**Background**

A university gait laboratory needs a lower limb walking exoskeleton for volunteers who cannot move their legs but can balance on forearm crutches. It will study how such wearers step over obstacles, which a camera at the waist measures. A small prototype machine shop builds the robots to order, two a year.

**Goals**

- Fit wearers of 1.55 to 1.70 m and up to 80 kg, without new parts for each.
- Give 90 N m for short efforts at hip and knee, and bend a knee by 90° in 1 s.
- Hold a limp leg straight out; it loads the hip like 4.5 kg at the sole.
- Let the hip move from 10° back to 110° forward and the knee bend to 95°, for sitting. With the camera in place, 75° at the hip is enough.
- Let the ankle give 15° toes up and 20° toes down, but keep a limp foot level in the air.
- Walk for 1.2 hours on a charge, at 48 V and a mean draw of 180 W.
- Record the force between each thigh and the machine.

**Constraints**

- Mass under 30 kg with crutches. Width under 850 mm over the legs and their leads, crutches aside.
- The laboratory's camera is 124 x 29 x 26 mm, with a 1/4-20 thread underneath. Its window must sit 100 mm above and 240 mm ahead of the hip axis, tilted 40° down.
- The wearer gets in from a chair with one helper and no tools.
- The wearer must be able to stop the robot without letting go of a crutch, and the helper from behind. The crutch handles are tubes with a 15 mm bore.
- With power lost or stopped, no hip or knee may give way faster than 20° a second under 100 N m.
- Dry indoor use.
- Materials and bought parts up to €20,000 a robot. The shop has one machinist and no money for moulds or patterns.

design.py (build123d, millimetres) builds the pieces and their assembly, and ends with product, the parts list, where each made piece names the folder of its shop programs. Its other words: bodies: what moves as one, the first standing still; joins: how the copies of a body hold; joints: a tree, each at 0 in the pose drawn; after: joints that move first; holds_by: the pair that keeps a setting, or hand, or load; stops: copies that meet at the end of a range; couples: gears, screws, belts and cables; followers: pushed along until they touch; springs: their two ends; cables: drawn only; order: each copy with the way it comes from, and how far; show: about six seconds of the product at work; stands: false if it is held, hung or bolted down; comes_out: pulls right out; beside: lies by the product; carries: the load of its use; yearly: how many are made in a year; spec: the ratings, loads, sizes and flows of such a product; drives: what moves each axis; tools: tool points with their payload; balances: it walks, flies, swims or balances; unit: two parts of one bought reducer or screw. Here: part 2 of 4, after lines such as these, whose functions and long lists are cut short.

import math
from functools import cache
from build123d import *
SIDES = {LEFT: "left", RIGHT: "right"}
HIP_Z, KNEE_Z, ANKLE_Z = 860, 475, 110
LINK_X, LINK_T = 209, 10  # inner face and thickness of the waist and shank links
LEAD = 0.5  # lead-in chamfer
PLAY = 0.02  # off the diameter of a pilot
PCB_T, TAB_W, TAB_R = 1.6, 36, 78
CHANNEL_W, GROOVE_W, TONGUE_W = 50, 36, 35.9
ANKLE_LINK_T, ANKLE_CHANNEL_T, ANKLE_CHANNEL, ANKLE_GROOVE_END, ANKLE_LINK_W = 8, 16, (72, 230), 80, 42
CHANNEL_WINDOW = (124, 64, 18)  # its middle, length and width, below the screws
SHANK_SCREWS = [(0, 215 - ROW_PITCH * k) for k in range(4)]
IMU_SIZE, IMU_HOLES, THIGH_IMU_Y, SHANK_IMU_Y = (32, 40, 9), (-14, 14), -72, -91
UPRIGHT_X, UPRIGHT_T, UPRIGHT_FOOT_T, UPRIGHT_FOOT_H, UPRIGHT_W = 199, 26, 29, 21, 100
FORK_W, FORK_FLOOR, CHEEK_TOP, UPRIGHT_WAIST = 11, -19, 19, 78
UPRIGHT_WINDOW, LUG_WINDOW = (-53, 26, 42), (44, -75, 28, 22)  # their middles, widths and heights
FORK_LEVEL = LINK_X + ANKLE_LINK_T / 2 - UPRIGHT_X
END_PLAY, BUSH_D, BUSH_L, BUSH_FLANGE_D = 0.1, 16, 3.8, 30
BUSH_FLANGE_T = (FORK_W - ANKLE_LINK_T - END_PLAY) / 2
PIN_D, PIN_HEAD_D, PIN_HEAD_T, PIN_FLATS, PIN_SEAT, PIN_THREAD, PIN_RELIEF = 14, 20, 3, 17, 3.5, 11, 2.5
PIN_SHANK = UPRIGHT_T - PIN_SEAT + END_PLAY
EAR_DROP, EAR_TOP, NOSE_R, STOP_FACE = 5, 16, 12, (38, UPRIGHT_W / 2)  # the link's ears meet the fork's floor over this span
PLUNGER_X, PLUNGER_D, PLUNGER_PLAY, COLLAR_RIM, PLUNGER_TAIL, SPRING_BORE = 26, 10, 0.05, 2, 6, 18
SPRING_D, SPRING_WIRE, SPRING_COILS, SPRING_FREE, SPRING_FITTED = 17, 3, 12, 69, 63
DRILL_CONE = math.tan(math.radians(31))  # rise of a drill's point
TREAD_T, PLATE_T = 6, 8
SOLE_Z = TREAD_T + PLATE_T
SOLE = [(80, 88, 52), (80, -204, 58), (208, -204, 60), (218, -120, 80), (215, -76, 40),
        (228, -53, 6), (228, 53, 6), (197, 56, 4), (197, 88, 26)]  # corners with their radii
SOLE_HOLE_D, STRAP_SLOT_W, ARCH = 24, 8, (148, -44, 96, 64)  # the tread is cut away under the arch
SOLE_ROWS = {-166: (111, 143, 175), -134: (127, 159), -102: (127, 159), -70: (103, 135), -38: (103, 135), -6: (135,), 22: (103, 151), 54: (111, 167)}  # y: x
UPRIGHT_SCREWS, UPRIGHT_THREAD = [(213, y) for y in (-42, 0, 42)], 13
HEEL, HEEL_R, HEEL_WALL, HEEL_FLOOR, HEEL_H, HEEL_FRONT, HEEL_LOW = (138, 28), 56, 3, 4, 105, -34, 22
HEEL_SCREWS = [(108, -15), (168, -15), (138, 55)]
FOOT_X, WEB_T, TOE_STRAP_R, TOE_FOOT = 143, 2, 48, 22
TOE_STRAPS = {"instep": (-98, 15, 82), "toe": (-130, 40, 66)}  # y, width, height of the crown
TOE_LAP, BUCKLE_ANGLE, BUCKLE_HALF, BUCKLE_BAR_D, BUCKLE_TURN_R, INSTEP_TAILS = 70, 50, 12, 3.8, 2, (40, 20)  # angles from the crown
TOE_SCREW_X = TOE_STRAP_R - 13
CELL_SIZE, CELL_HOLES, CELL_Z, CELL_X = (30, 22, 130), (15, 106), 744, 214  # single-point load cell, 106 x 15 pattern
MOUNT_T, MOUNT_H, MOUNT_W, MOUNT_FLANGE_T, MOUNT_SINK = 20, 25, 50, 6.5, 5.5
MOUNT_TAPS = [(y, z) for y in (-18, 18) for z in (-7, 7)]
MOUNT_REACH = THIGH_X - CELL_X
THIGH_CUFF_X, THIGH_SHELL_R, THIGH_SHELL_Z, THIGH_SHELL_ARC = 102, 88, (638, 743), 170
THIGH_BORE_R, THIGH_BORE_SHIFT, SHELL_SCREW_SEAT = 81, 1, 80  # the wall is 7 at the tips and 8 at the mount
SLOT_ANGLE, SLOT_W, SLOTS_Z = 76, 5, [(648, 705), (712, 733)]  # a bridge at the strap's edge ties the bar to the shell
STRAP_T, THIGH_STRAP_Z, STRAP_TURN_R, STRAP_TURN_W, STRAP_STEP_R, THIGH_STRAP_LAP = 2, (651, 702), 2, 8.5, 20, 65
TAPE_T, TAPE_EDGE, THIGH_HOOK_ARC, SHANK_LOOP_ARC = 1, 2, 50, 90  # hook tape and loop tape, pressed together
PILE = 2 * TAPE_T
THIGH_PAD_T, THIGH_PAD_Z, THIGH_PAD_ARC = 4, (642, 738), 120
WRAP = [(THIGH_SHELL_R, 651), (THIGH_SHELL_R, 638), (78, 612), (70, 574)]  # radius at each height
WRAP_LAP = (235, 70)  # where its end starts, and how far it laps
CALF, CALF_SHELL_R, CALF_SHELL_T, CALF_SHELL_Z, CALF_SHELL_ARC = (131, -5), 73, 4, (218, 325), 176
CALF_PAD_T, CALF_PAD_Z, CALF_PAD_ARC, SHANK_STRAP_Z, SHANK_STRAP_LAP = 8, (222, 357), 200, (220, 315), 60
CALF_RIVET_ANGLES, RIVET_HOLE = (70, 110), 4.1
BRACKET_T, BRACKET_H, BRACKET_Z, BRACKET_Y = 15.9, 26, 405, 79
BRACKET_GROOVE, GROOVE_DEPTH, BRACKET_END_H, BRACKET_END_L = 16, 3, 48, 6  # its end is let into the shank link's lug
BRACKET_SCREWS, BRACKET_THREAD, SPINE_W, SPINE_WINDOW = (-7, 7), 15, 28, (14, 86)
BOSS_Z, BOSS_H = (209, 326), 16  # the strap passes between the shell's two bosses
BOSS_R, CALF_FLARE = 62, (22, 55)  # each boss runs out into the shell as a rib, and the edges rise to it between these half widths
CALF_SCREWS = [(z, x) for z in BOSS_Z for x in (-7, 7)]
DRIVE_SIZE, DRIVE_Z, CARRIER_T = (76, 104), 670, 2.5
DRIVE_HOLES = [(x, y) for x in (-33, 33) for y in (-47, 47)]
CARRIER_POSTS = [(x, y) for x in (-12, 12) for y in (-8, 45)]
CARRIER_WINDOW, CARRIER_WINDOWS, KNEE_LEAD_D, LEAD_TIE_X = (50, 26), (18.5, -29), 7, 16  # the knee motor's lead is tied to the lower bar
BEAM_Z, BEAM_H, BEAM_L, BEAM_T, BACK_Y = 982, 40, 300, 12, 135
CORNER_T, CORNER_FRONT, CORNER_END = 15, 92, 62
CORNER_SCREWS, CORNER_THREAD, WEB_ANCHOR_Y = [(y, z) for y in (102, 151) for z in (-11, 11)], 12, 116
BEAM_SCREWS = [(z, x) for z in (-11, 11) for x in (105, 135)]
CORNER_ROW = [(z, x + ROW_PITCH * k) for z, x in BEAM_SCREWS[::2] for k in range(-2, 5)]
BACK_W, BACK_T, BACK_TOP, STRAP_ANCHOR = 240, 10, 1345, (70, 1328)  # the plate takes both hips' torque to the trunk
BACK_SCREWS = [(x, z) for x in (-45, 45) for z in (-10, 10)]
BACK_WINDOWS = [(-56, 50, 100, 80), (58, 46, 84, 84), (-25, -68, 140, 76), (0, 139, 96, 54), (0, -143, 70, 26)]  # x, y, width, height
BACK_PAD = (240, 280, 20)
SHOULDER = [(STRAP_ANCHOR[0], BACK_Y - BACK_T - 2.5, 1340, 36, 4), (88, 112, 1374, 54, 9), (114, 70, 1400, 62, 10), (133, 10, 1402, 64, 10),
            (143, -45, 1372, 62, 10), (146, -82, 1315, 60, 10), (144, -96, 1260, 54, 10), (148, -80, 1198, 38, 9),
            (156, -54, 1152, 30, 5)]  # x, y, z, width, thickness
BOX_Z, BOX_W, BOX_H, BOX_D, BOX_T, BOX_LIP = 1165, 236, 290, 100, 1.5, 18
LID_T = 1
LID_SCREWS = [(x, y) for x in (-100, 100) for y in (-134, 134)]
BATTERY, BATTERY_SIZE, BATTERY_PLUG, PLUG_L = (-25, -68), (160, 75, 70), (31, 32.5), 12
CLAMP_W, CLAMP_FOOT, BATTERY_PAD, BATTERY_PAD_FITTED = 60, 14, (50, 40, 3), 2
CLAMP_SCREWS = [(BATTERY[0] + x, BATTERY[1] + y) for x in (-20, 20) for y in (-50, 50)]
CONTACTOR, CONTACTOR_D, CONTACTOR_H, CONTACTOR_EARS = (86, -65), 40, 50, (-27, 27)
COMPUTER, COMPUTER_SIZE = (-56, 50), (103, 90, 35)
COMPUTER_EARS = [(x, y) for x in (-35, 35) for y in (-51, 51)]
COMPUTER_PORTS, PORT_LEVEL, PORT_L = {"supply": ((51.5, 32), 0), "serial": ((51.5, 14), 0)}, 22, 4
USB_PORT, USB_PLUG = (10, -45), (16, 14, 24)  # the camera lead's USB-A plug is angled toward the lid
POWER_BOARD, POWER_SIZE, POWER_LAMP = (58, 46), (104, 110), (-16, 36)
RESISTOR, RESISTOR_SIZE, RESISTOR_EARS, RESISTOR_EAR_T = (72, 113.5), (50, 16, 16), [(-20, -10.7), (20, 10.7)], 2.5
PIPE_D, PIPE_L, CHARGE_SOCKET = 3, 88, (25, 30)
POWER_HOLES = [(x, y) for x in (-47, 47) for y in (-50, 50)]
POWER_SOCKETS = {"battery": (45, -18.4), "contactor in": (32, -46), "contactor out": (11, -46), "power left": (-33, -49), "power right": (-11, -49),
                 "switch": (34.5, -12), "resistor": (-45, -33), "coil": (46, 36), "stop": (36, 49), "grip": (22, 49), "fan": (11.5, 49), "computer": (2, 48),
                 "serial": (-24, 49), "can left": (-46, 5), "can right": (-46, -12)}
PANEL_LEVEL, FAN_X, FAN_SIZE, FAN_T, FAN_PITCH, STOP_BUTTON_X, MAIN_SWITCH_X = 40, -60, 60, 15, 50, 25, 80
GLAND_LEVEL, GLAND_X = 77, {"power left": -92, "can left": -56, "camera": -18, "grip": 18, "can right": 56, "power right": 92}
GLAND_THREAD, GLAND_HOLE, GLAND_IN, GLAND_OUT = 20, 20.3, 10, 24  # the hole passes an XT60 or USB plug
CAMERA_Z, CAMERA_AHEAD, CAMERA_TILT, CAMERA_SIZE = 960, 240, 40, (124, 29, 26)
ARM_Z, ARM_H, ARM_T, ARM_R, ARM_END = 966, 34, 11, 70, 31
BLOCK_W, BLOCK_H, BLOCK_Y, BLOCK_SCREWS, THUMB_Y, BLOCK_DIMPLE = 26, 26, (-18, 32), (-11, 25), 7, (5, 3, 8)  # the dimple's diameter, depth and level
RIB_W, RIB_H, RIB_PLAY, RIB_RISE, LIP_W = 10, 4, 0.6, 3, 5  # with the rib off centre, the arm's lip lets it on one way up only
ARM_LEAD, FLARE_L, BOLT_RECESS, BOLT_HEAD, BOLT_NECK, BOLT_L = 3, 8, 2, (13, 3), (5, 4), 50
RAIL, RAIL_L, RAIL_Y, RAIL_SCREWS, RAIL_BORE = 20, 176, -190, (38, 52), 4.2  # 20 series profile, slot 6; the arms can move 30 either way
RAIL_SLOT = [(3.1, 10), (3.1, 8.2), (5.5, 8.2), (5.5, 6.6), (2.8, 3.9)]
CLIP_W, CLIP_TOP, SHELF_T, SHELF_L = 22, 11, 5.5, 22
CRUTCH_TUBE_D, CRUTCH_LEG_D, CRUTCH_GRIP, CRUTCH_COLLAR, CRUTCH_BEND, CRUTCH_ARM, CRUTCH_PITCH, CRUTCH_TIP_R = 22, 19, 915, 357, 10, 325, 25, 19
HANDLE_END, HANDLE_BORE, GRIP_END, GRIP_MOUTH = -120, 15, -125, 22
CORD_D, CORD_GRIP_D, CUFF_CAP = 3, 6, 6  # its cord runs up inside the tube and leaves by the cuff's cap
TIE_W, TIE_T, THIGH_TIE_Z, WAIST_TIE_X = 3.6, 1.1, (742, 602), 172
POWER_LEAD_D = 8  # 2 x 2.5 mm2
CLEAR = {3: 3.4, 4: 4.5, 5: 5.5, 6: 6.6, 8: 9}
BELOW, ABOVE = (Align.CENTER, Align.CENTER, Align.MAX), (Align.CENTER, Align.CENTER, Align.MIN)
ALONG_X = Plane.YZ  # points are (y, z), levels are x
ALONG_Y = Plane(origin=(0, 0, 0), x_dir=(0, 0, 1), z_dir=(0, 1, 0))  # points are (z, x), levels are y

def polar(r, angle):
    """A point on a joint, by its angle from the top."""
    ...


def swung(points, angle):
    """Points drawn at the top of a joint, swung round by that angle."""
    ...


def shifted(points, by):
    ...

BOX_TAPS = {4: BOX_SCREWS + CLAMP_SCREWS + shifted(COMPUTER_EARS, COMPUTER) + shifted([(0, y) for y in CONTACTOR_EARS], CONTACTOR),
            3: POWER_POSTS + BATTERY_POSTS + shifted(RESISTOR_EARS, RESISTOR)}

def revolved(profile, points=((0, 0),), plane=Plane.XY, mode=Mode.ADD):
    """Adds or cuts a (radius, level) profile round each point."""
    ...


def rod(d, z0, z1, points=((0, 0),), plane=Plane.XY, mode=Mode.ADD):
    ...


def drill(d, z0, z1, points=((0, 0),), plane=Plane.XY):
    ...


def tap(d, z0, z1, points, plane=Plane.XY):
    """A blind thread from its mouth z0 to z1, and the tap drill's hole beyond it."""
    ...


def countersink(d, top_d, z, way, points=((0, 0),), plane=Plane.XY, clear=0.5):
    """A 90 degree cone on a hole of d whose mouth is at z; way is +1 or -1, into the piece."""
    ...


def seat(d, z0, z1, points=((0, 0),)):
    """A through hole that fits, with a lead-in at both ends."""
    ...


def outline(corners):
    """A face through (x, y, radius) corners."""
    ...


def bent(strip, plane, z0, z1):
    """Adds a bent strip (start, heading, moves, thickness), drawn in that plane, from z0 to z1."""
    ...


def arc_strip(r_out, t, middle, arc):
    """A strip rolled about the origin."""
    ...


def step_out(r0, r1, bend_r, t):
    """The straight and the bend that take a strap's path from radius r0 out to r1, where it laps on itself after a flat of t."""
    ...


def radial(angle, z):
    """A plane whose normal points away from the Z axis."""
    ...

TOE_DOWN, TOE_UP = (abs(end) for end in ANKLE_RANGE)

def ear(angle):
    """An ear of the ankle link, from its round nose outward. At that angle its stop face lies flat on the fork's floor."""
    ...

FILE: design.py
@cache
def make_ankle_link_left():
    """Its two ears press the spring plungers down, and stop the ankle on the fork's floor."""
    low, high = ANKLE_CHANNEL
    with BuildPart() as link:
        with BuildSketch() as shape:
            edge = [(ANKLE_LINK_W / 2, 2 * EAR_TOP, 20), (ANKLE_LINK_W / 2, low - 20, 30), (CHANNEL_W / 2, low - 6, 30), (CHANNEL_W / 2, high, 3)]
            add(outline(ear(TOE_DOWN) + edge + [(-x, y, r) for x, y, r in reversed(ear(TOE_UP) + edge)]))
            Circle(BUSH_FLANGE_D / 2)
            fillet([v for v in shape.vertices() if abs(v.Y + EAR_DROP) < 0.01 and abs(v.X) < BUSH_FLANGE_D / 2], 3.2)
            with Locations((0, CHANNEL_WINDOW[0])):
                SlotOverall(*CHANNEL_WINDOW[1:], rotation=90, mode=Mode.SUBTRACT)
        extrude(amount=ANKLE_CHANNEL_T)
        with Locations((0, low, ANKLE_LINK_T)):
            Box(2 * UPRIGHT_W, 2 * low, ANKLE_CHANNEL_T, align=(Align.CENTER, Align.MAX, Align.MIN), mode=Mode.SUBTRACT)
        with BuildSketch():  # the shank link slides in this groove
            with Locations((0, ANKLE_GROOVE_END)):
                RectangleRounded(GROOVE_W, high, 7, align=(Align.CENTER, Align.MIN))
        extrude(amount=LINK_T, mode=Mode.SUBTRACT)
        seat(BUSH_D, 0, ANKLE_LINK_T)
        drill(CLEAR[6], 0, ANKLE_CHANNEL_T, SHANK_SCREWS)
    return link.part


def make_ankle_link_right():
    return mirror(make_ankle_link_left(), Plane.YZ)


def make_inertial_sensor():
    with BuildPart() as imu:
        with BuildSketch():
            RectangleRounded(*IMU_SIZE[:2], 4)
        extrude(amount=IMU_SIZE[2])
        fillet(imu.edges().group_by(Axis.Z)[-1], 1.5)
        drill(CLEAR[3], 0, IMU_SIZE[2], [(0, y) for y in IMU_HOLES])
        drill(6, 5, IMU_SIZE[2], [(0, y) for y in IMU_HOLES])
    return imu.part


# ======== Ankle and foot

UPRIGHT_BASE = SOLE_Z - ANKLE_Z
UPRIGHT_TAPS = [(x - UPRIGHT_X, y) for x, y in UPRIGHT_SCREWS]
SPRING_TOP = UPRIGHT_BASE + SPRING_FITTED
BORE_END = SPRING_TOP + COLLAR_RIM  # where the drill's cone starts
SPRING_BORES = [(FORK_LEVEL, x) for x in (-PLUNGER_X, PLUNGER_X)]


def on_cone(r):
    """The point at that radius on the end of a spring bore, which is the plunger's seat."""
    return r, BORE_END + (SPRING_BORE / 2 - r) * DRILL_CONE


def make_ankle_upright():
    """A fork that carries the pin on both sides of the link. The springs go into it from below and stand on the foot plate."""
    window_y, *window = UPRIGHT_WINDOW
    with BuildPart() as upright:
        with BuildSketch():
            wide, narrow, foot = UPRIGHT_W / 2, UPRIGHT_WAIST / 2, UPRIGHT_BASE + UPRIGHT_FOOT_H
            half = [(wide, UPRIGHT_BASE, 0), (wide, foot - 2, 2), (narrow, foot + 4, 7), (narrow, FORK_FLOOR - 22, 12), (wide, FORK_FLOOR - 8, 6),
                    (wide, FORK_FLOOR + 8, 8), (12, CHEEK_TOP, 14)]
            add(outline(half + [(-x, y, r) for x, y, r in reversed(half)]))
            with Locations((0, window_y)):
                RectangleRounded(*window, 7, mode=Mode.SUBTRACT)
        extrude(amount=UPRIGHT_FOOT_T)
        with Locations((0, UPRIGHT_BASE + UPRIGHT_FOOT_H, UPRIGHT_T)):
            Box(2 * UPRIGHT_W, 2 * ANKLE_Z, UPRIGHT_T, align=(Align.CENTER, Align.MIN, Align.MIN), mode=Mode.SUBTRACT)
        drill(8.5, 0, PIN_SEAT)
        drill(PIN_D, PIN_SEAT, UPRIGHT_T)
        countersink(PIN_D, PIN_D + 2 * LEAD, UPRIGHT_T, -1)
        with Locations((0, FORK_FLOOR, FORK_LEVEL)):
            Box(2 * UPRIGHT_W, ANKLE_Z, FORK_W, align=(Align.CENTER, Align.MIN, Align.CENTER), mode=Mode.SUBTRACT)
        guide = PLUNGER_D / 2
        revolved([(0, UPRIGHT_BASE), (SPRING_BORE / 2, UPRIGHT_BASE), on_cone(SPRING_BORE / 2), on_cone(guide), (guide, FORK_FLOOR), (0, FORK_FLOOR)],
                 SPRING_BORES, ALONG_Y, Mode.SUBTRACT)
        tap(6, UPRIGHT_BASE, UPRIGHT_BASE + UPRIGHT_THREAD, UPRIGHT_TAPS, ALONG_Y)
    return upright.part


def plunger_profile():
    """From the top down; levels count from the ankle's axis."""
    r, collar, end = (PLUNGER_D - PLUNGER_PLAY) / 2, SPRING_D / 2, SPRING_TOP - PLUNGER_TAIL
    return [(r - LEAD, -EAR_DROP), (r, -EAR_DROP - LEAD), on_cone(r), on_cone(collar), (collar, SPRING_TOP), (r, SPRING_TOP), (r, end + 1), (r - 1, end)]


def make_spring_plunger():
    """Its collar seats when the foot is level, so that neither spring works against the other."""
    with BuildPart() as plunger:
        revolved([(0, -EAR_DROP), *plunger_profile(), (0, SPRING_TOP - PLUNGER_TAIL)])
    return plunger.part


def pin_profile():
    r, end, relief = (PIN_D - PLAY) / 2, -PIN_SHANK - PIN_THREAD, -PIN_SHANK - PIN_RELIEF
    return [(3.2, end), (4, end + 0.8), (4, relief), (3.1, relief), (3.1, -PIN_SHANK), (r - 0.3, -PIN_SHANK), (r, 0.3 - PIN_SHANK), (r, 0),
            (PIN_HEAD_D / 2, 0), (PIN_HEAD_D / 2, PIN_HEAD_T - LEAD), (PIN_HEAD_D / 2 - LEAD, PIN_HEAD_T)]


def make_ankle_pin():
    """Its shoulder seats in the inner cheek, so the nut cannot close the fork on the link."""
    with BuildPart() as pin:
        revolved([(0, -PIN_SHANK - PIN_THREAD), *pin_profile(), (0, PIN_HEAD_T)])
        with PolarLocations(PIN_FLATS / 2 + 2, 2):
            Box(4, PIN_HEAD_D, PIN_HEAD_T, align=ABOVE, mode=Mode.SUBTRACT)
    return pin.part


def bush_profile():
    r, bore = BUSH_D / 2 + 0.015, PIN_D / 2 + 0.02
    outside = [(BUSH_FLANGE_D / 2, -BUSH_FLANGE_T), (BUSH_FLANGE_D / 2, 0), (r, 0), (r, BUSH_L - 0.3), (r - 0.3, BUSH_L)]
    return outside, [(bore + 0.3, BUSH_L), (bore, BUSH_L - 0.3), (bore, -BUSH_FLANGE_T)]


def make_ankle_bush():
    with BuildPart() as bush:
        outside, inside = bush_profile()
        revolved(outside + inside)
    return bush.part


def make_ankle_spring():
    with BuildPart() as spring:
        rod(SPRING_D, 0, SPRING_FITTED)
        drill(SPRING_D - 2 * SPRING_WIRE, 0, SPRING_FITTED)
    return spring.part


TOE_SCREWS = [(FOOT_X + way * TOE_SCREW_X, y) for y, _, _ in TOE_STRAPS.values() for way in (-1, 1)]
STRAPS_FRONT, STRAPS_BACK = min(y - w / 2 for y, w, _ in TOE_STRAPS.values()), max(y + w / 2 for y, w, _ in TOE_STRAPS.values())


def make_foot_plate():
    """Turned over, it serves the other foot."""
    with BuildPart() as plate:
        with BuildSketch():
            add(outline(SOLE))
            with Locations(*[(FOOT_X + way * (TOE_STRAP_R + WEB_T / 2), (STRAPS_FRONT + STRAPS_BACK) / 2) for way in (-1, 1)]):
                SlotOverall(STRAPS_BACK - STRAPS_FRONT + 7, STRAP_SLOT_W, rotation=90, mode=Mode.SUBTRACT)
        extrude(amount=PLATE_T / 2, both=True)
        drill(SOLE_HOLE_D, -PLATE_T, PLATE_T, [(x, y) for y, row in SOLE_ROWS.items() for x in row])
        drill(CLEAR[6], -PLATE_T, PLATE_T, UPRIGHT_SCREWS)
        drill(4, -PLATE_T, PLATE_T, HEEL_SCREWS + TOE_SCREWS)
    return plate.part


def make_tread():
    with BuildPart() as tread:
        with BuildSketch():
            add(outline(SOLE))
            with Locations(*[(FOOT_X + way * (TOE_STRAP_R - 10), (STRAPS_FRONT + STRAPS_BACK) / 2) for way in (-1, 1)]):  # room for the straps' ends
                RectangleRounded(28, STRAPS_BACK - STRAPS_FRONT + 4, 3, mode=Mode.SUBTRACT)
            with Locations(ARCH[:2]):
                RectangleRounded(*ARCH[2:], 12, mode=Mode.SUBTRACT)
        extrude(amount=TREAD_T / 2, both=True)
        drill(12, -TREAD_T, TREAD_T, UPRIGHT_SCREWS)
    return tread.part


def make_heel_cup():
    front = HEEL_FRONT - HEEL[1]
    with BuildPart() as cup:
        with BuildSketch():
            Circle(HEEL_R)
            Rectangle(2 * HEEL_R, -front, align=(Align.CENTER, Align.MAX))
        extrude(amount=HEEL_H)
        with BuildSketch(Plane.XY.offset(HEEL_FLOOR)):
            Circle(HEEL_R - HEEL_WALL)
            Rectangle(2 * (HEEL_R - HEEL_WALL), 1 - front, align=(Align.CENTER, Align.MAX))
        extrude(amount=HEEL_H, mode=Mode.SUBTRACT)
        slope = outline([(front - 1, HEEL_LOW, 0), (front + 22, HEEL_LOW + 8, 20), (-6, HEEL_H + 1, 0), (front - 1, HEEL_H + 1, 0)])
        extrude(ALONG_X * slope, HEEL_R + 1, both=True, mode=Mode.SUBTRACT)
        screws = shifted(HEEL_SCREWS, (-HEEL[0], -HEEL[1]))
        drill(CLEAR[4], 0, HEEL_FLOOR, screws)
        countersink(CLEAR[4], 2.24 * 4, HEEL_FLOOR, -1, screws)
    return cup.part


def hoop_centre(kind):
    """Above the foot plate's underside."""
    return TOE_STRAPS[kind][2] - TREAD_T - TOE_STRAP_R - WEB_T


def foot_strip(kind, *moves):
    """Half a binding of webbing. It is screwed under the foot plate, comes up through its slot and goes on over the shoe."""
    return (TOE_STRAP_R - TOE_FOOT, -WEB_T), 0, [TOE_FOOT - WEB_T, (90, WEB_T), hoop_centre(kind) - WEB_T, *moves], WEB_T


def buckled_strip(arc, tail):
    """Round a bar of the buckle and back."""
    return foot_strip("instep", (arc - BUCKLE_HALF, TOE_STRAP_R), WEB_T, (-180, BUCKLE_TURN_R), WEB_T, (-tail, TOE_STRAP_R + WEB_T + 2 * BUCKLE_TURN_R))


def flap_strip():
    r, t = TOE_STRAP_R, WEB_T
    straight, step = step_out(r + t, r + 2 * t + PILE, STRAP_STEP_R + t, t)
    return foot_strip("toe", (90 - TOE_LAP / 2 - step, r), straight, (step, STRAP_STEP_R), t, (TOE_LAP, r + t + PILE))


TOE_STRIP, FLAP_STRIP = foot_strip("toe", (90 + TOE_LAP / 2, TOE_STRAP_R)), flap_strip()
INSTEP_STRIP, BUCKLE_STRIP = buckled_strip(90 + BUCKLE_ANGLE, INSTEP_TAILS[0]), buckled_strip(90 - BUCKLE_ANGLE, INSTEP_TAILS[1])
BUCKLE_BAR = swung([(-WEB_T, TOE_STRAP_R + WEB_T + BUCKLE_TURN_R)], BUCKLE_HALF)[0]  # from the middle of the hoop


def foot_strap(kind, strip):
    width = TOE_STRAPS[kind][1]
    with BuildPart() as strap:
        bent(strip, Plane.XZ, -width / 2, width / 2)
        drill(CLEAR[4], -WEB_T, 0, [(TOE_SCREW_X, 0)])
    return strap.part


def make_toe_strap():
    return foot_strap("toe", TOE_STRIP)


def make_toe_flap():
    """It closes on the toe strap by hook and loop."""
    return foot_strap("toe", FLAP_STRIP)


def make_instep_strap():
    """It is drawn tight through the buckle."""
    return foot_strap("instep", INSTEP_STRIP)


def make_buckle_strap():
    """Its end is stitched back on itself round the buckle's fixed bar."""
    return foot_strap("instep", BUCKLE_STRIP)


def make_buckle():
    inside, x = TOE_STRAPS["instep"][1] + 1, BUCKLE_BAR[0]
    with BuildPart() as buckle:
        with BuildSketch(Plane.XZ):
            with Locations((2, 1)):
                RectangleRounded(2 * x + 14, 8, 2)
        extrude(amount=inside / 2 + 2.5, both=True)
        Box(6 * x, inside, 20, mode=Mode.SUBTRACT)
        rod(BUCKLE_BAR_D, -inside / 2, inside / 2, [(0, -x), (0, x)], ALONG_Y)
        with Locations((x + 5.5, 0, 3.3)):
            Box(3, inside, 1.6, align=ABOVE)  # the tail jams under this bar
    return buckle.part


def make_tape(r, arc, width):
    """Sew-on hook or loop tape on a strap of that radius, drawn about +X."""
    with BuildPart() as tape:
        bent(arc_strip(r + TAPE_T, TAPE_T, 0, arc), Plane.XY, -width / 2, width / 2)
    return tape.part


# ======== Cuffs

CELL_TAPS = [(z * CELL_HOLES[1] / 2, x * CELL_HOLES[0] / 2) for z in (1, -1) for x in (-1, 1)]


def make_load_cell():
    w, t, length = CELL_SIZE
    with BuildPart() as cell:
        Box(w, t, length)
        Box(w, t + 1, length - 2 * MOUNT_H - 2)  # sealed gauges
        drill(15, -w, w, [(0, -20), (0, 20)], ALONG_X)
        Box(w, 6, 40, mode=Mode.SUBTRACT)
        drill(6, -t, t, CELL_TAPS, ALONG_Y)
    return cell.part


def make_cell_mount():
    """One joins the cell's top to the thigh link, one its foot to the shell. Drawn about the cell's hole pair."""
    with BuildPart() as mount:
        with Locations((-CELL_SIZE[0] / 2, 0, 0)):
            Box(CELL_SIZE[0] / 2 + MOUNT_REACH, MOUNT_T, MOUNT_H, align=(Align.MIN, Align.CENTER, Align.CENTER))
        with Locations((MOUNT_REACH, 0, 0)):
            Box(MOUNT_FLANGE_T, MOUNT_W, MOUNT_H, align=(Align.MAX, Align.CENTER, Align.CENTER))
        drill(CLEAR[6], -MOUNT_T, MOUNT_T, [(0, x * CELL_HOLES[0] / 2) for x in (-1, 1)], ALONG_Y)
        drill(5, MOUNT_REACH - MOUNT_FLANGE_T, MOUNT_REACH, MOUNT_TAPS, ALONG_X)
    return mount.part


SHELL_SCREWS = shifted(MOUNT_TAPS, (0, CELL_Z - CELL_HOLES[1] / 2))


def make_thigh_shell():
    r, (low, high), face, z = THIGH_SHELL_R, THIGH_SHELL_Z, CELL_X - MOUNT_REACH - THIGH_CUFF_X, CELL_Z - CELL_HOLES[1] / 2
    with BuildPart() as shell:
        bent(arc_strip(r, r - THIGH_BORE_R + 2 * THIGH_BORE_SHIFT, 0, THIGH_SHELL_ARC), Plane.XY, low, high)
        pad = outline([(r - 6, z - 26, 0), (face, z - 15, 0), (face, z + 15, 0), (r - 6, z + 26, 0)])
        extrude(Plane.XZ * pad, MOUNT_W / 2 + 1, both=True)
        drill(2 * THIGH_BORE_R, low, high, [(-THIGH_BORE_SHIFT, 0)])
        for angle in (-SLOT_ANGLE, SLOT_ANGLE):
            with BuildSketch(radial(angle, 0).offset(r)):
                for start, end in SLOTS_Z:
                    with Locations(((start + end) / 2, 0)):
                        SlotOverall(end - start, SLOT_W)
            extrude(amount=2 * SLOT_W, both=True, mode=Mode.SUBTRACT)
        drill(CLEAR[5], SHELL_SCREW_SEAT, face, SHELL_SCREWS, ALONG_X)
        countersink(CLEAR[5], 2.24 * 5, SHELL_SCREW_SEAT, 1, SHELL_SCREWS, ALONG_X, clear=5)
    return shell.part


STRAP_TURN = SLOT_ANGLE + math.degrees(SLOT_W / 2 / (THIGH_SHELL_R - STRAP_TURN_W))
STRAP_DIP = step_out(THIGH_SHELL_R - STRAP_TURN_W, THIGH_SHELL_R + STRAP_T, STRAP_STEP_R + STRAP_T, STRAP_T)
STRAP_RISE = step_out(THIGH_SHELL_R, THIGH_SHELL_R + STRAP_T + PILE, STRAP_STEP_R, STRAP_T)
THIGH_STRAP_ARC, THIGH_STRAP_END = 360 - 2 * (STRAP_TURN + STRAP_DIP[1]), STRAP_TURN + STRAP_RISE[1] + THIGH_STRAP_LAP

def thigh_strip():
    """Round the inside of the thigh. Each end comes out through its slot, is pulled back round the bar and closes on the outside."""
    r, t, turn = THIGH_SHELL_R, STRAP_T, (-90, STRAP_TURN_R)
    end = [t, (STRAP_DIP[1], STRAP_STEP_R), STRAP_DIP[0], turn, STRAP_TURN_W - 2 * STRAP_TURN_R, turn,
           STRAP_RISE[0], (-STRAP_RISE[1], STRAP_STEP_R), t, (-THIGH_STRAP_LAP, r + t + PILE)]
    return polar(r + t + PILE, 90 - THIGH_STRAP_END), THIGH_STRAP_END - 90, [*reversed(end), (THIGH_STRAP_ARC, r), *end], t


def make_thigh_strap():
    with BuildPart() as strap:
        bent(thigh_strip(), Plane.XY, *THIGH_STRAP_Z)
    return strap.part


THIGH_PAD = arc_strip(THIGH_BORE_R, THIGH_PAD_T, 0, THIGH_PAD_ARC)
CALF_PAD = arc_strip(CALF_SHELL_R - CALF_SHELL_T, CALF_PAD_T, 90, CALF_PAD_ARC)


def make_thigh_pad():
    with BuildPart() as pad:
        bent(THIGH_PAD, Plane.XY, *THIGH_PAD_Z)
    return pad.part


def make_thigh_wrap():
    """As stretched on the thigh, with its end lapped in front."""
    start, arc = WRAP_LAP
    with BuildPart() as wrap:
        revolved(WRAP + [(r + STRAP_T, z) for r, z in reversed(WRAP)])
        with BuildSketch(Plane.XZ.rotated((0, 0, start))):
            Polygon(*[(r + 2 * STRAP_T, z) for r, z in reversed(WRAP)], *[(r + STRAP_T / 2, z) for r, z in WRAP], align=None)
        revolve(axis=Axis.Z, revolution_arc=arc)
    return wrap.part


BRACKET_END, BRACKET_FACE = LINK_X + GROOVE_DEPTH, BRACKET_Y - BRACKET_T / 2
BRACKET_TAPS = [(BRACKET_Z + z, 0) for z in BRACKET_SCREWS]


def make_calf_bracket():
    """From the shank link's lug it slants down behind the calf, clear of the thigh when the knee is bent. Turned over, it serves the other leg."""
    end, neck, z, foot, lip = BRACKET_END_H / 2, BRACKET_H / 2, BRACKET_Z, BOSS_Z[0] - BOSS_H / 2, BRACKET_END - BRACKET_END_L
    inner, outer = CALF[0] - SPINE_W / 2, CALF[0] + SPINE_W / 2
    with BuildPart() as bracket:
        with BuildSketch():
            add(outline([(BRACKET_END, z - end, 1), (BRACKET_END, z + end, 1), (lip, z + end, 2), (lip, z + neck, 6.5), (180, z + neck, 20), (inner, 335, 40),
                         (inner, foot, 4), (outer, foot, 4), (outer, 326, 40), (192, z - neck, 10), (lip, z - neck, 6.5), (lip, z - end, 2)]))
            with Locations((CALF[0], sum(BOSS_Z) / 2)):
                SlotOverall(SPINE_WINDOW[1], SPINE_WINDOW[0], rotation=90, mode=Mode.SUBTRACT)
        extrude(amount=BRACKET_T / 2, both=True)
        tap(6, BRACKET_END, BRACKET_END - BRACKET_THREAD, BRACKET_TAPS, ALONG_X)
        drill(4, -BRACKET_T, BRACKET_T, [(CALF[0] + x, z) for z, x in CALF_SCREWS])
    return bracket.part


CALF_SCREW_SEAT = CALF_SHELL_R - CALF_SHELL_T + 0.2


def make_calf_shell():
    r, face = CALF_SHELL_R, BRACKET_FACE - CALF[1]
    (low, high), (near, far), bottom, top = CALF_SHELL_Z, CALF_FLARE, BOSS_Z[0] - BOSS_H / 2, BOSS_Z[1] + BOSS_H / 2
    wing = [(bottom, near, 10), (low, far, 20), (low, face, 0), (high, face, 0), (high, far, 20), (top, near, 10)]
    with BuildPart() as shell:
        bent(arc_strip(r, CALF_SHELL_T, 90, CALF_SHELL_ARC), Plane.XY, bottom, top)
        with BuildSketch(*[Plane.XY.offset(z - BOSS_H / 2) for z in BOSS_Z]):
            with Locations((0, face - math.sqrt(BOSS_R ** 2 - (SPINE_W / 2) ** 2))):
                Circle(BOSS_R)
            Circle(r - CALF_SHELL_T / 2, mode=Mode.SUBTRACT)
        extrude(amount=BOSS_H)
        with BuildSketch(ALONG_Y):  # the outline from behind, up to the flats that lie on the bracket
            add(outline(wing + [(z, -x, radius) for z, x, radius in reversed(wing)]))
        extrude(amount=face, mode=Mode.INTERSECT)
        drill(CLEAR[4], CALF_SCREW_SEAT, face, CALF_SCREWS, ALONG_Y)
        countersink(CLEAR[4], 2.24 * 4, CALF_SCREW_SEAT, 1, CALF_SCREWS, ALONG_Y, clear=3)
        for angle in CALF_RIVET_ANGLES:
            drill(RIVET_HOLE, r - 2 * CALF_SHELL_T, r + 1, plane=radial(angle, sum(SHANK_STRAP_Z) / 2))
    return shell.part


def make_calf_pad():
    with BuildPart() as pad:
        bent(CALF_PAD, Plane.XY, *CALF_PAD_Z)
    return pad.part


SHANK_STRAP_START = 270 - SHANK_STRAP_LAP / 2


def shank_strip():
    r, t = CALF_SHELL_R, STRAP_T
    straight, step = step_out(r + t, r + 2 * t + PILE, STRAP_STEP_R + t, t)
    return polar(r + t, 90 - SHANK_STRAP_START), SHANK_STRAP_START + 90, [(360 - step, r), straight, (step, STRAP_STEP_R), t, (SHANK_STRAP_LAP, r + t + PILE)], t


def make_shank_strap():
    """Round calf and shin, and closed on itself in front by hook and loop."""
    half = (SHANK_STRAP_Z[1] - SHANK_STRAP_Z[0]) / 2
    with BuildPart() as strap:
        bent(shank_strip(), Plane.XY, -half, half)
        for angle in CALF_RIVET_ANGLES:
            drill(RIVET_HOLE, CALF_SHELL_R - 1, CALF_SHELL_R + 2 * STRAP_T, plane=radial(angle, 0))
    return strap.part


# Each tape's radius, arc and width
TAPES = {"Thigh loop tape": (THIGH_SHELL_R + STRAP_T, THIGH_STRAP_ARC - 2 * TAPE_EDGE, 50), "Thigh hook tape": (THIGH_SHELL_R + STRAP_T + TAPE_T, THIGH_HOOK_ARC, 50),
         "Shank loop tape": (CALF_SHELL_R + STRAP_T, SHANK_LOOP_ARC, 90), "Shank hook tape": (CALF_SHELL_R + STRAP_T + TAPE_T, SHANK_STRAP_LAP - TAPE_EDGE, 90),
         "Toe loop tape": (TOE_STRAP_R + WEB_T, TOE_LAP - TAPE_EDGE, 38), "Toe hook tape": (TOE_STRAP_R + WEB_T + TAPE_T, TOE_LAP - TAPE_EDGE, 38)}


# ======== Drive stack

def make_board_carrier():
    with BuildPart() as carrier:
        with BuildSketch():
            RectangleRounded(DRIVE_SIZE[0], DRIVE_SIZE[1], 4)
            with Locations(*[(0, y) for y in CARRIER_WINDOWS]):
                RectangleRounded(*CARRIER_WINDOW, 5, mode=Mode.SUBTRACT)
        extrude(amount=CARRIER_T)
        drill(CLEAR[3], 0, CARRIER_T, CARRIER_POSTS + DRIVE_HOLES)
    return carrier.part


def make_drive_board():
    with BuildPart() as board:
        with BuildSketch():
            RectangleRounded(*DRIVE_SIZE, 2)
        extrude(amount=PCB_T)
        drill(3.2, 0, PCB_T, DRIVE_HOLES)
    return board.part


def make_cable_tie(width, t):
    """Round a link of that section and the bundle at its corner."""
    over = t + POWER_LEAD_D + 0.1
    with BuildPart() as tie:
        with BuildSketch():
            with BuildLine(mode=Mode.PRIVATE) as around:
                Polyline((0, -width / 2), (t, -width / 2), (over, width / 2 - 6.6), (over, width / 2 - 1.4), (t - 1.4, width / 2 + 4.6),
                         (t - 9.2, width / 2 + 4.6), (0, width / 2), close=True)
            inside = Face(Wire(around.edges()))
            add(inside)
            offset(amount=TIE_T)
            add(inside, mode=Mode.SUBTRACT)
        extrude(amount=TIE_W / 2, both=True)
        with Locations((t - 5, -width / 2 - 2.5)):
            Box(5, 4, TIE_W + 1.6)
    return tie.part


def make_lead_tie():
    """Round the carrier's lower bar and the knee motor's lead, which lies under it on the origin."""
    r, half = KNEE_LEAD_D / 2, CARRIER_T / 2
    top = r + DRIVE_SIZE[1] / 2 + CARRIER_WINDOWS[1] - CARRIER_WINDOW[1] / 2
    with BuildPart() as tie:
        with BuildSketch():
            with BuildLine(mode=Mode.PRIVATE) as around:
                Polyline(polar(r, 80), (half, top), (-half, top), polar(r, -80))
                ThreePointArc(polar(r, -80), (0, -r), polar(r, 80))
            inside = Face(Wire(around.edges()))
            add(inside)
            offset(amount=TIE_T)
            add(inside, mode=Mode.SUBTRACT)
        extrude(amount=TIE_W / 2, both=True)
        with Locations((0, top + 2.5)):
            Box(5, 4, TIE_W + 1.6)
    return tie.part


# ======== Waist

def make_waist_corner():
    """Turned over, it serves the other side."""
    inner, arm = LINK_X - CORNER_T, BACK_Y + BEAM_T
    with BuildPart() as corner:
        with BuildSketch():
            add(outline([(LINK_X, CORNER_FRONT, 1), (LINK_X, arm + CORNER_T, 4), (CORNER_END, arm + CORNER_T, 4), (CORNER_END, arm, 1), (inner, arm, 9), (inner, CORNER_FRONT, 3)]))
        extrude(amount=BEAM_H / 2, both=True)
        drill(6, inner, LINK_X, CORNER_SCREWS[:2], ALONG_X)
        tap(6, LINK_X, LINK_X - CORNER_THREAD, CORNER_SCREWS[2:], ALONG_X)
        drill(5, inner, LINK_X, [(WEB_ANCHOR_Y, 0)], ALONG_X)
        drill(CLEAR[6], arm, arm + CORNER_T, CORNER_ROW, ALONG_Y)
    return corner.part


def make_waist_beam():
    with BuildPart() as beam:
        with BuildSketch():
            RectangleRounded(BEAM_L, BEAM_H, 3)
        extrude(amount=BEAM_T)
        drill(6, 0, BEAM_T, [(side * x, z) for side in SIDES for z, x in BEAM_SCREWS])
        drill(5, 0, BEAM_T, BACK_SCREWS)
    return beam.part


STRAP_ANCHORS = [(side * STRAP_ANCHOR[0], STRAP_ANCHOR[1] - BOX_Z) for side in SIDES]
BACK_BOLTS = shifted(BACK_SCREWS, (0, BEAM_Z - BOX_Z))


def make_back_plate():
    low, high, w = BEAM_Z - BEAM_H / 2 - BOX_Z, BACK_TOP - BOX_Z, BACK_W / 2
    with BuildPart() as plate:
        with BuildSketch():
            half = [(65, low, 8), (w, 15 - BOX_H / 2, 20), (w, BOX_H / 2 - 17, 20), (STRAP_ANCHOR[0] + 20, high, 12)]
            add(outline(half + [(-x, y, r) for x, y, r in reversed(half)]))
            for x, y, width, height in BACK_WINDOWS:
                with Locations((x, y)):
                    RectangleRounded(width, height, 12, mode=Mode.SUBTRACT)
        extrude(amount=-BACK_T)
        drill(CLEAR[5], -BACK_T, 0, BACK_BOLTS)
        drill(5, -BACK_T, 0, STRAP_ANCHORS)
        for d, points in BOX_TAPS.items():
            drill(d, -BACK_T, 0, points)
    return plate.part


def make_back_pad():
    with BuildPart() as pad:
        with BuildSketch():
            RectangleRounded(*BACK_PAD[:2], 25)
        extrude(amount=BACK_PAD[2])
    return pad.part


@cache
def make_shoulder_strap_left():
    """A rucksack strap as worn: screwed tab, padded part with its seams and a cross band, ladder buckle, webbing and its screwed end."""
    def across(at, along, wide):
        return Plane(origin=at, x_dir=Vector(wide) - along * Vector(wide).dot(along), z_dir=along)

    def section(plane, width, t, edge=0.0):
        quilted = [(0, -t / 3), (t / 5, -t / 2), (width / 2 - edge, -t / 2), (width / 2, 0), (width / 2 - edge, t / 2), (t / 5, t / 2)]
        half = quilted if edge else [(width / 2, -t / 2), (width / 2, t / 2)]
        return plane * Face(Wire.make_polygon(half + [(-x, -y) for x, y in half]))

    path = Edge.make_spline([row[:3] for row in SHOULDER], tangents=[(0, 0, 1), (0.15, 0.55, -0.8)])
    stations = [path.param_at_point(row[:3]) for row in SHOULDER]
    planes = [across(path @ u, path % u, (1, min(k, 4) / 16, 0)) for k, u in enumerate(stations)]
    face_y, face_x, end = BACK_Y - BACK_T, LINK_X - CORNER_T, planes[-1]
    with BuildPart() as strap:
        loft([section(plane, *row[3:], edge=row[4] / 2) for plane, row in zip(planes, SHOULDER)])
        with Locations((STRAP_ANCHOR[0], face_y - 2.5, STRAP_ANCHOR[1] + 2)):
            Box(40, 5, 30)
        with Locations(planes[5]):
            Box(SHOULDER[5][3] + 3, SHOULDER[5][4] + 3, 2.5, rotation=(0, -20, 0))  # piped cross seam
        with Locations(planes[6].offset(-10)):
            Box(SHOULDER[6][3] + 4, SHOULDER[6][4] + 5, 30)
        with Locations(end.offset(17)):
            Box(38, 9, 40)
            with Locations((0, 0, -7), (0, 0, 7)):
                Box(28, 10, 5, mode=Mode.SUBTRACT)
        anchor = Vector(face_x - WEB_T / 2, WEB_ANCHOR_Y, BEAM_Z)
        up = Vector(0, end.origin.Y - anchor.Y, end.origin.Z - anchor.Z).normalized()
        loft([section(end.offset(35), 22, WEB_T), section(across(end.offset(70).origin + Vector(0, 8, 4), -up, (0.6, 1, 1)), 20, WEB_T),
              section(across(anchor + up * 30, -up, (0, 1, 1)), 20, WEB_T)], ruled=True)
        with Locations(Plane(origin=anchor + up * 9, x_dir=up, z_dir=(1, 0, 0))):
            Box(42, 21, WEB_T)
        drill(CLEAR[5], face_y - 6, face_y, [STRAP_ANCHOR[::-1]], ALONG_Y)
        drill(CLEAR[5], face_x - 3, face_x, [(WEB_ANCHOR_Y, BEAM_Z)], ALONG_X)
    return strap.part


def make_shoulder_strap_right():
    return mirror(make_shoulder_strap_left(), Plane.YZ)


# ======== Electronics box

BOX_BEND = 2 * BOX_T
BOX_STRIP = ((BOX_LIP - BOX_H / 2, BOX_D), 180, [BOX_LIP - BOX_BEND, (90, BOX_T), BOX_D - 2 * BOX_BEND, (90, BOX_T), BOX_H - 2 * BOX_BEND, (90, BOX_T),
                                                 BOX_D - 2 * BOX_BEND, (90, BOX_T), BOX_LIP - BOX_BEND], BOX_T)
LID_W = BOX_W + 2 * (BOX_T + LID_T)
LID_STRIP = ((LID_W / 2, 1), 90, [BOX_D - BOX_T - 1, (90, BOX_T), BOX_W, (90, BOX_T), BOX_D - BOX_T - 1], LID_T)
CLAMP_HALF = BATTERY_SIZE[1] / 2 + BOX_T + BATTERY_PAD_FITTED
CLAMP_WALL = BATTERY_SIZE[2] + BATTERY_PAD_FITTED - BOX_BEND - BOX_T
CLAMP_STRIP = ((-CLAMP_HALF - BOX_T - CLAMP_FOOT, 0), 0, [CLAMP_FOOT, (90, BOX_T), CLAMP_WALL, (-90, BOX_T), 2 * (CLAMP_HALF - BOX_BEND), (-90, BOX_T), CLAMP_WALL,
                                                          (90, BOX_T), CLAMP_FOOT], BOX_T)
LAMP = shifted([POWER_LAMP], POWER_BOARD)
FAN_SCREWS = [(PANEL_LEVEL + z * FAN_PITCH / 2, FAN_X + x * FAN_PITCH / 2) for z in (-1, 1) for x in (-1, 1)]


def make_box():
    top = BOX_H / 2
    with BuildPart() as box:
        bent(BOX_STRIP, ALONG_X, -BOX_W / 2, BOX_W / 2)
        for d, points in BOX_TAPS.items():
            drill(CLEAR[d], 0, BOX_T, points)
        drill(5.4, BOX_D - BOX_T, BOX_D, LID_SCREWS)
        drill(GLAND_HOLE, -top, BOX_T - top, [(GLAND_LEVEL, x) for x in GLAND_X.values()], ALONG_Y)
        drill(8.2, -top, BOX_T - top, [CHARGE_SOCKET], ALONG_Y)
        drill(22.3, top - BOX_T, top, [(PANEL_LEVEL, STOP_BUTTON_X)], ALONG_Y)
        drill(12.2, top - BOX_T, top, [(PANEL_LEVEL, MAIN_SWITCH_X)], ALONG_Y)
        drill(CLEAR[4], top - BOX_T, top, FAN_SCREWS, ALONG_Y)
        with BuildSketch(ALONG_Y.offset(top)):  # fan grille
            for k in range(-3, 4):
                with Locations((PANEL_LEVEL, FAN_X + 7 * k)):
                    SlotOverall(round(2 * math.sqrt(26 ** 2 - (7 * k) ** 2)), 4.5)
        extrude(amount=-BOX_T, mode=Mode.SUBTRACT)
    return box.part


def make_lid():
    with BuildPart() as lid:
        bent(LID_STRIP, Plane.XZ, -BOX_H / 2, BOX_H / 2)
        drill(CLEAR[4], BOX_D, BOX_D + LID_T, LID_SCREWS)
        drill(PIPE_D + 0.3, BOX_D, BOX_D + LID_T, LAMP)
        with BuildSketch(ALONG_X):  # air inlets
            with Locations((-75, PANEL_LEVEL)), GridLocations(10, 0, 8, 1):
                SlotOverall(44, 4.5, rotation=90)
        extrude(amount=LID_W, both=True, mode=Mode.SUBTRACT)
    return lid.part


def make_battery_clamp():
    with BuildPart() as clamp:
        bent(CLAMP_STRIP, ALONG_X, -CLAMP_W / 2, CLAMP_W / 2)
        drill(CLEAR[4], 0, BOX_T, shifted(CLAMP_SCREWS, (-BATTERY[0], -BATTERY[1])))
    return clamp.part


def make_battery():
    with BuildPart() as battery:
        Box(*BATTERY_SIZE, align=ABOVE)
        fillet(battery.edges().filter_by(Axis.X), 4)
        with Locations((BATTERY_SIZE[0] / 2, *BATTERY_PLUG)):  # its XT60 socket, with the plug in it
            Box(2 * PLUG_L, 8, 16)
    return battery.part


def make_battery_pad():
    """On the pack's top, sides and ends; the clamp and the posts squeeze it by a third."""
    with BuildPart() as pad:
        with BuildSketch():
            RectangleRounded(*BATTERY_PAD[:2], 3)
        extrude(amount=BATTERY_PAD[2])
    return pad.part


def make_charge_socket():
    with BuildPart() as jack:
        revolved([(0, -13), (3.25, -13), (3.25, -8), (4, -8), (4, 0), (5, 0), (5, 2), (2.85, 2), (2.85, -7), (1, -7), (1, 0), (0, 0)])
    return jack.part


def make_light_pipe():
    with BuildPart() as pipe:
        revolved([(0, -PIPE_L), (PIPE_D / 2, -PIPE_L), (PIPE_D / 2, 0), (PIPE_D, 0), (PIPE_D, 0.5), (PIPE_D / 2, 1.2), (0, 1.2)])
    return pipe.part


def make_computer():
    w, h, t = COMPUTER_SIZE
    with BuildPart() as computer:
        with BuildSketch():
            RectangleRounded(w, h, 5)
        extrude(amount=t)
        Box(w - 20, h + 22, BOX_T, align=ABOVE)
        with Locations((0, 0, t)), GridLocations(8, 0, 11, 1):
            Box(4, h, 8, align=BELOW, mode=Mode.SUBTRACT)
        drill(CLEAR[4], 0, BOX_T, COMPUTER_EARS)
        for (x, y), way in COMPUTER_PORTS.values():  # its plugs
            with Locations((x, y, PORT_LEVEL)):
                Box(2 * PORT_L, 11, 7, rotation=(0, 0, way))
        with Locations((*USB_PORT, PORT_LEVEL - 4)):
            Box(*USB_PLUG, align=(Align.CENTER, Align.MAX, Align.MIN))
    return computer.part


def make_brake_resistor():
    """It takes what the joints give back when the pack cannot; the box and the back plate cool it."""
    length, width, height = RESISTOR_SIZE
    with BuildPart() as resistor:
        Box(length, width, height, align=ABOVE)
        chamfer(resistor.edges().filter_by(Axis.X).group_by(Axis.Z)[-1], 3)
        with Locations(*RESISTOR_EARS):
            Box(10, 7.6, RESISTOR_EAR_T, align=ABOVE)
        rod(2, -length / 2 - 6, length / 2 + 6, [(0, height / 2)], ALONG_X)
        drill(CLEAR[3], 0, RESISTOR_EAR_T, RESISTOR_EARS)
    return resistor.part


def make_contactor():
    with BuildPart() as contactor:
        with BuildSketch():
            SlotCenterToCenter(2 * CONTACTOR_EARS[1], 14, rotation=90)
        extrude(amount=BOX_T)
        rod(CONTACTOR_D, 0, CONTACTOR_H)
        rod(8, CONTACTOR_H, CONTACTOR_H + 6, [(-10, 0), (10, 0)])
        drill(CLEAR[4], 0, BOX_T, [(0, y) for y in CONTACTOR_EARS])
    return contactor.part


def make_power_board():
    with BuildPart() as board:
        with BuildSketch():
            RectangleRounded(*POWER_SIZE, 2)
        extrude(amount=PCB_T)
        drill(3.2, 0, PCB_T, POWER_HOLES)
        drill(4.3, 0, PCB_T, [POWER_SOCKETS["contactor in"], POWER_SOCKETS["contactor out"]])
    return board.part


def make_fan():
    with BuildPart() as fan:
        with BuildSketch():
            RectangleRounded(FAN_SIZE, FAN_SIZE, 4)
            Circle(FAN_SIZE / 2 - 2, mode=Mode.SUBTRACT)
            Circle(12)
            with PolarLocations(20, 7):
                Rectangle(19, 2, rotation=20)
        extrude(amount=FAN_T)
        drill(4, 0, FAN_T, shifted(FAN_SCREWS, (-PANEL_LEVEL, -FAN_X)))
    return fan.part


def make_stop_button():
    with BuildPart() as button:
        revolved([(0, -34), (10, -34), (10, -12), (11, -12), (11, 0), (14.5, 0), (14.5, 9), (9, 9), (9, 16), (19, 18), (20, 24), (14, 28), (0, 29)])
    return button.part


def make_main_switch():
    with BuildPart() as switch:
        revolved([(0, -26), (13, -26), (13, 0), (6, 0), (6, 11), (2, 11), (3, 27), (0, 28)])
    return switch.part


def make_gland():
    """Its two halves and its slit insert close round a lead that has its plugs on."""
    with BuildPart() as gland:
        with BuildSketch():
            RegularPolygon(13.5, 6, major_radius=False)
        extrude(amount=5)
        r = GLAND_THREAD / 2
        revolved([(0, -GLAND_IN), (r, -GLAND_IN), (r, 7), (13, 7), (13, GLAND_OUT - 5), (9, GLAND_OUT), (0, GLAND_OUT)])
        drill(POWER_LEAD_D + 0.5, -GLAND_IN, GLAND_OUT)  # each insert has the bore of its own lead
    return gland.part


# ======== Camera and its bracket

ARM_X = LINK_X - BLOCK_W
CAMERA_PLANE = Plane(origin=(0, -CAMERA_AHEAD, CAMERA_Z), x_dir=(1, 0, 0),
                     z_dir=(0, -math.cos(math.radians(CAMERA_TILT)), -math.sin(math.radians(CAMERA_TILT))))  # Z is its line of sight
TRIPOD_D = 6.35  # 1/4-20 UNC


def make_end_block():
    """The camera arm slides onto its rib."""
    length, (d, depth, level) = BLOCK_Y[1] - BLOCK_Y[0], BLOCK_DIMPLE
    with BuildPart() as block:
        Box(length, BLOCK_H, BLOCK_W, align=ABOVE)
        with BuildSketch():
            with Locations((0, RIB_RISE)):
                RectangleRounded(length, RIB_W, 2)
        extrude(amount=-RIB_H)
        tap(5, BLOCK_W, BLOCK_W - 11.5, [(y - THUMB_Y, 0) for y in BLOCK_SCREWS])
        drill(CLEAR[5], -RIB_H, BLOCK_W, [(0, RIB_RISE)])
        for way in (-1, 1):
            mouth, end = way * length / 2, way * (length / 2 - depth)
            revolved([(0, mouth), (d / 2, mouth), (d / 2, end), (0, end - way * d / 2 * DRILL_CONE)], [(0, level)], ALONG_X, Mode.SUBTRACT)
    return block.part


@cache
def make_camera_arm_left():
    """Its tip is bevelled and its groove flared, so that it finds the end block by itself."""
    back, (front, tip), lip = RAIL_Y + RAIL / 2, BLOCK_Y, (BLOCK_H + RIB_PLAY) / 2
    with BuildPart() as arm:
        bent(((ARM_END, back), 0, [ARM_X - ARM_R - ARM_END, (90, ARM_R - ARM_T), tip - back - ARM_R], ARM_T), Plane.XY, -ARM_H / 2, ARM_H / 2)
        with BuildSketch(ALONG_X.offset(ARM_X)):
            Polygon((front, lip), (tip - 2 * FLARE_L, lip), (tip - FLARE_L, lip + 2), (tip - FLARE_L, ARM_H / 2), (front, ARM_H / 2), align=None)
        extrude(amount=LIP_W)
        with BuildSketch():
            Polygon((ARM_X, tip), (ARM_X - ARM_LEAD, tip), (ARM_X, tip - FLARE_L), align=None)
        extrude(amount=ARM_H, both=True, mode=Mode.SUBTRACT)
        for stations in (((front, 0), (tip, 0)), ((tip - FLARE_L, 0), (tip, ARM_LEAD - 1))):
            for y, flare in stations:
                with BuildSketch(ALONG_Y.offset(y)):
                    with Locations((RIB_RISE, ARM_X)):
                        Rectangle(RIB_W + RIB_PLAY + 2 * flare, 2 * (RIB_H + flare) + RIB_PLAY)
            loft(mode=Mode.SUBTRACT)
        for width, depth in ((BOLT_NECK[0] + RIB_PLAY, ARM_T), (BOLT_HEAD[0] + 1, BOLT_RECESS)):  # open slot and recess for the clamp bolt
            with BuildSketch(ALONG_X.offset(ARM_X - ARM_T)):
                with Locations((THUMB_Y - width / 2 - 2, RIB_RISE)):
                    RectangleRounded(2 * ARM_H, width, 2, align=(Align.MIN, Align.CENTER))
                Polygon((tip, RIB_RISE - width / 2 - 1.5), (tip, RIB_RISE + width / 2 + 1.5), (tip - FLARE_L, RIB_RISE + width / 2),
                        (tip - FLARE_L, RIB_RISE - width / 2), align=None)
            extrude(amount=depth, mode=Mode.SUBTRACT)
        drill(CLEAR[5], back, back + ARM_T, [(0, x) for x in RAIL_SCREWS], ALONG_Y)
    return arm.part


def make_camera_arm_right():
    return mirror(make_camera_arm_left(), Plane.YZ)


def rail_section():
    quarter = [(RAIL / 2, RAIL / 2), *RAIL_SLOT, *[(-x, y) for x, y in reversed(RAIL_SLOT)]]
    return [(round(x, 1), round(y, 1)) for k in range(4) for x, y in swung(quarter, -90 * k)]


def make_camera_rail():
    with BuildPart() as rail:
        with BuildSketch(ALONG_X):
            Polygon(*rail_section(), align=None)
            Circle(RAIL_BORE / 2, mode=Mode.SUBTRACT)
        extrude(amount=RAIL_L / 2, both=True)
    return rail.part


def make_slot_nut():
    with BuildPart() as nut:
        with BuildSketch(ALONG_X):
            half = [(2.9, 9.4), (2.9, 8.2), (5.2, 8.2), (5.2, 6.7), (3.3, 4.8)]
            Polygon(*half, *[(-x, y) for x, y in reversed(half)], align=None)
        extrude(amount=5, both=True)
        drill(5, 0, RAIL / 2)
    return nut.part


def make_camera_clip():
    def under(down, back):
        """A point in the camera's side view, from the middle of its window."""
        p = CAMERA_PLANE.from_local_coords((0, -down, -back))
        return p.Y, p.Z

    _, h, depth = CAMERA_SIZE
    front, top = RAIL_Y - RAIL / 2, ARM_Z + RAIL / 2
    with BuildPart() as clip:
        with BuildSketch(ALONG_X):
            Polygon((front + RAIL, top), (front + RAIL, top + CLIP_TOP), (under(-11, depth)[0] + 2, top + CLIP_TOP), under(-11, depth), under(h / 2, depth),
                    under(h / 2, depth - SHELF_L), under(h / 2 + SHELF_T, depth - SHELF_L), under(h / 2 + SHELF_T, depth - 2),
                    (front - 4, top - RAIL), (front, top - RAIL), (front, top), align=None)
        extrude(amount=CLIP_W / 2, both=True)
        drill(CLEAR[5], top, top + CLIP_TOP, [(0, RAIL_Y)])
        drill(TRIPOD_D + 0.45, -1, SHELF_T + 1, plane=tripod_plane())
    return clip.part


def tripod_plane():
    """The camera's underside at its threaded socket."""
    return Plane(origin=CAMERA_PLANE.from_local_coords((0, -CAMERA_SIZE[1] / 2, -CAMERA_SIZE[2] / 2)), x_dir=(1, 0, 0), z_dir=-CAMERA_PLANE.y_dir)


def make_camera():
    w, h, depth = CAMERA_SIZE
    with BuildPart() as camera:
        with BuildSketch():
            RectangleRounded(w, h, 12)
        extrude(amount=-depth)
        fillet(camera.edges().group_by(Axis.Z)[0], 3)
        fillet(camera.edges().group_by(Axis.Z)[-1], 1.5)
        with BuildSketch():
            SlotOverall(w - 6, h - 8)
        extrude(amount=-1.5, mode=Mode.SUBTRACT)
        with Locations((0, h / 2, -depth + 6)):
            Box(w - 44, 2, 1.5, mode=Mode.SUBTRACT)  # cooling slit
        drill(TRIPOD_D, -h / 2, 8 - h / 2, [(-depth / 2, 0)], ALONG_Y)
    return camera.part


def make_camera_window():
    with BuildPart() as window:
        with BuildSketch():
            SlotOverall(CAMERA_SIZE[0] - 6, CAMERA_SIZE[1] - 8)
        extrude(amount=-1.5)
        drill(9, -0.8, 0, [(-47.5, 0), (-11, 0), (47.5, 0)])  # imagers
        drill(12, -0.8, 0, [(10, 0)])  # projector
    return window.part


def make_clamp_bolt():
    """Its square neck lies in the arm's slot and its smooth head in the recess; the thumb nut is outside the waist link."""
    (d, height), (square, neck) = BOLT_HEAD, BOLT_NECK
    with BuildPart() as bolt:
        revolved([*shank(5, BOLT_L), (2.5, 0), (d / 2, 0), (d / 2, 0.5), (0.4 * d, 0.55 * height), (0.22 * d, 0.9 * height), (0, height)])
        Box(square, square, neck, align=BELOW)
    return bolt.part


def make_thumb_nut():
    with BuildPart() as nut:
        revolved([(2.5, 0), (7, 0), (7, 1), (9.5, 1), (10, 1.5), (10, 4.5), (9.5, 5), (2.5, 5)])
    return nut.part


def make_tripod_screw():
    with BuildPart() as screw:
        revolved([(0, -12), (TRIPOD_D / 2, -12), (TRIPOD_D / 2, 0), (5.5, 0), (5.5, 1.2), (3, 3.3), (0, 3.3)])
        socket(4, 3.3, 2.2)
    return screw.part


# ======== Forearm crutch, drawn standing on its tip with its grip toward -Y

CRUTCH_TOP = Plane(origin=(0, 0, CRUTCH_GRIP + 30), x_dir=(1, 0, 0), z_dir=(0, *polar(1, CRUTCH_BEND)))
CUFF_TOP = CRUTCH_TOP.offset(CRUTCH_ARM - 30 + CUFF_CAP).location


def make_crutch_tube():
    with BuildPart() as tube:
        with BuildLine() as path:
            FilletPolyline((0, 0, CRUTCH_COLLAR), CRUTCH_TOP.origin, CRUTCH_TOP.offset(CRUTCH_ARM - 30).origin, radius=60)
        with BuildSketch(Plane.XY.offset(CRUTCH_COLLAR)):
            Circle(CRUTCH_TUBE_D / 2)
            Circle(CRUTCH_LEG_D / 2 + 0.2, mode=Mode.SUBTRACT)
        sweep(path=path.line)
        rod(CRUTCH_LEG_D, HANDLE_END, -CRUTCH_LEG_D / 4, [(CRUTCH_GRIP, 0)], ALONG_Y)
        drill(HANDLE_BORE, HANDLE_END, 0, [(CRUTCH_GRIP, 0)], ALONG_Y)
        drill(7, 0, CRUTCH_TUBE_D, [(CRUTCH_COLLAR + 45 + CRUTCH_PITCH * k, 0) for k in range(8)], ALONG_Y)
    return tube.part


def make_crutch_leg():
    with BuildPart() as leg:
        rod(CRUTCH_LEG_D, 18, CRUTCH_COLLAR + 160)
        drill(CRUTCH_LEG_D - 2.4, 18, CRUTCH_COLLAR + 160)
        rod(6.9, CRUTCH_LEG_D / 2 - 1, CRUTCH_TUBE_D / 2 + 3, [(CRUTCH_COLLAR + 45 + 3 * CRUTCH_PITCH, 0)], ALONG_Y)  # spring pin
    return leg.part


def make_crutch_collar():
    with BuildPart() as collar:
        z, leg, tube = CRUTCH_COLLAR, CRUTCH_LEG_D / 2, CRUTCH_TUBE_D / 2
        revolved([(leg, z - 10), (12.5, z - 10), (14.5, z - 5), (14.5, z + 15), (13.5, z + 17), (tube, z + 17), (tube, z), (leg, z)])
    return collar.part


def make_crutch_tip():
    with BuildPart() as tip:
        r = CRUTCH_LEG_D / 2
        revolved([(0, 2), (12, 2), (13, 0), (CRUTCH_TIP_R, 0), (22, 4), (22, 11), (20, 13), (20.5, 17), (18, 20), (14, 56), (12.5, 58), (r, 58), (r, 18), (0, 18)])
    return tip.part

def make_crutch_grip():
    with BuildPart() as grip:
        r = CRUTCH_LEG_D / 2
        revolved([(r, -14), (18, -14), (18, -19), (15, -24), (17, -65), (15, -108), (21, -116), (21, -122), (18, GRIP_END), (GRIP_MOUTH / 2, GRIP_END),
                  (GRIP_MOUTH / 2, HANDLE_END), (r, HANDLE_END)], [(CRUTCH_GRIP, 0)], ALONG_Y)
    return grip.part
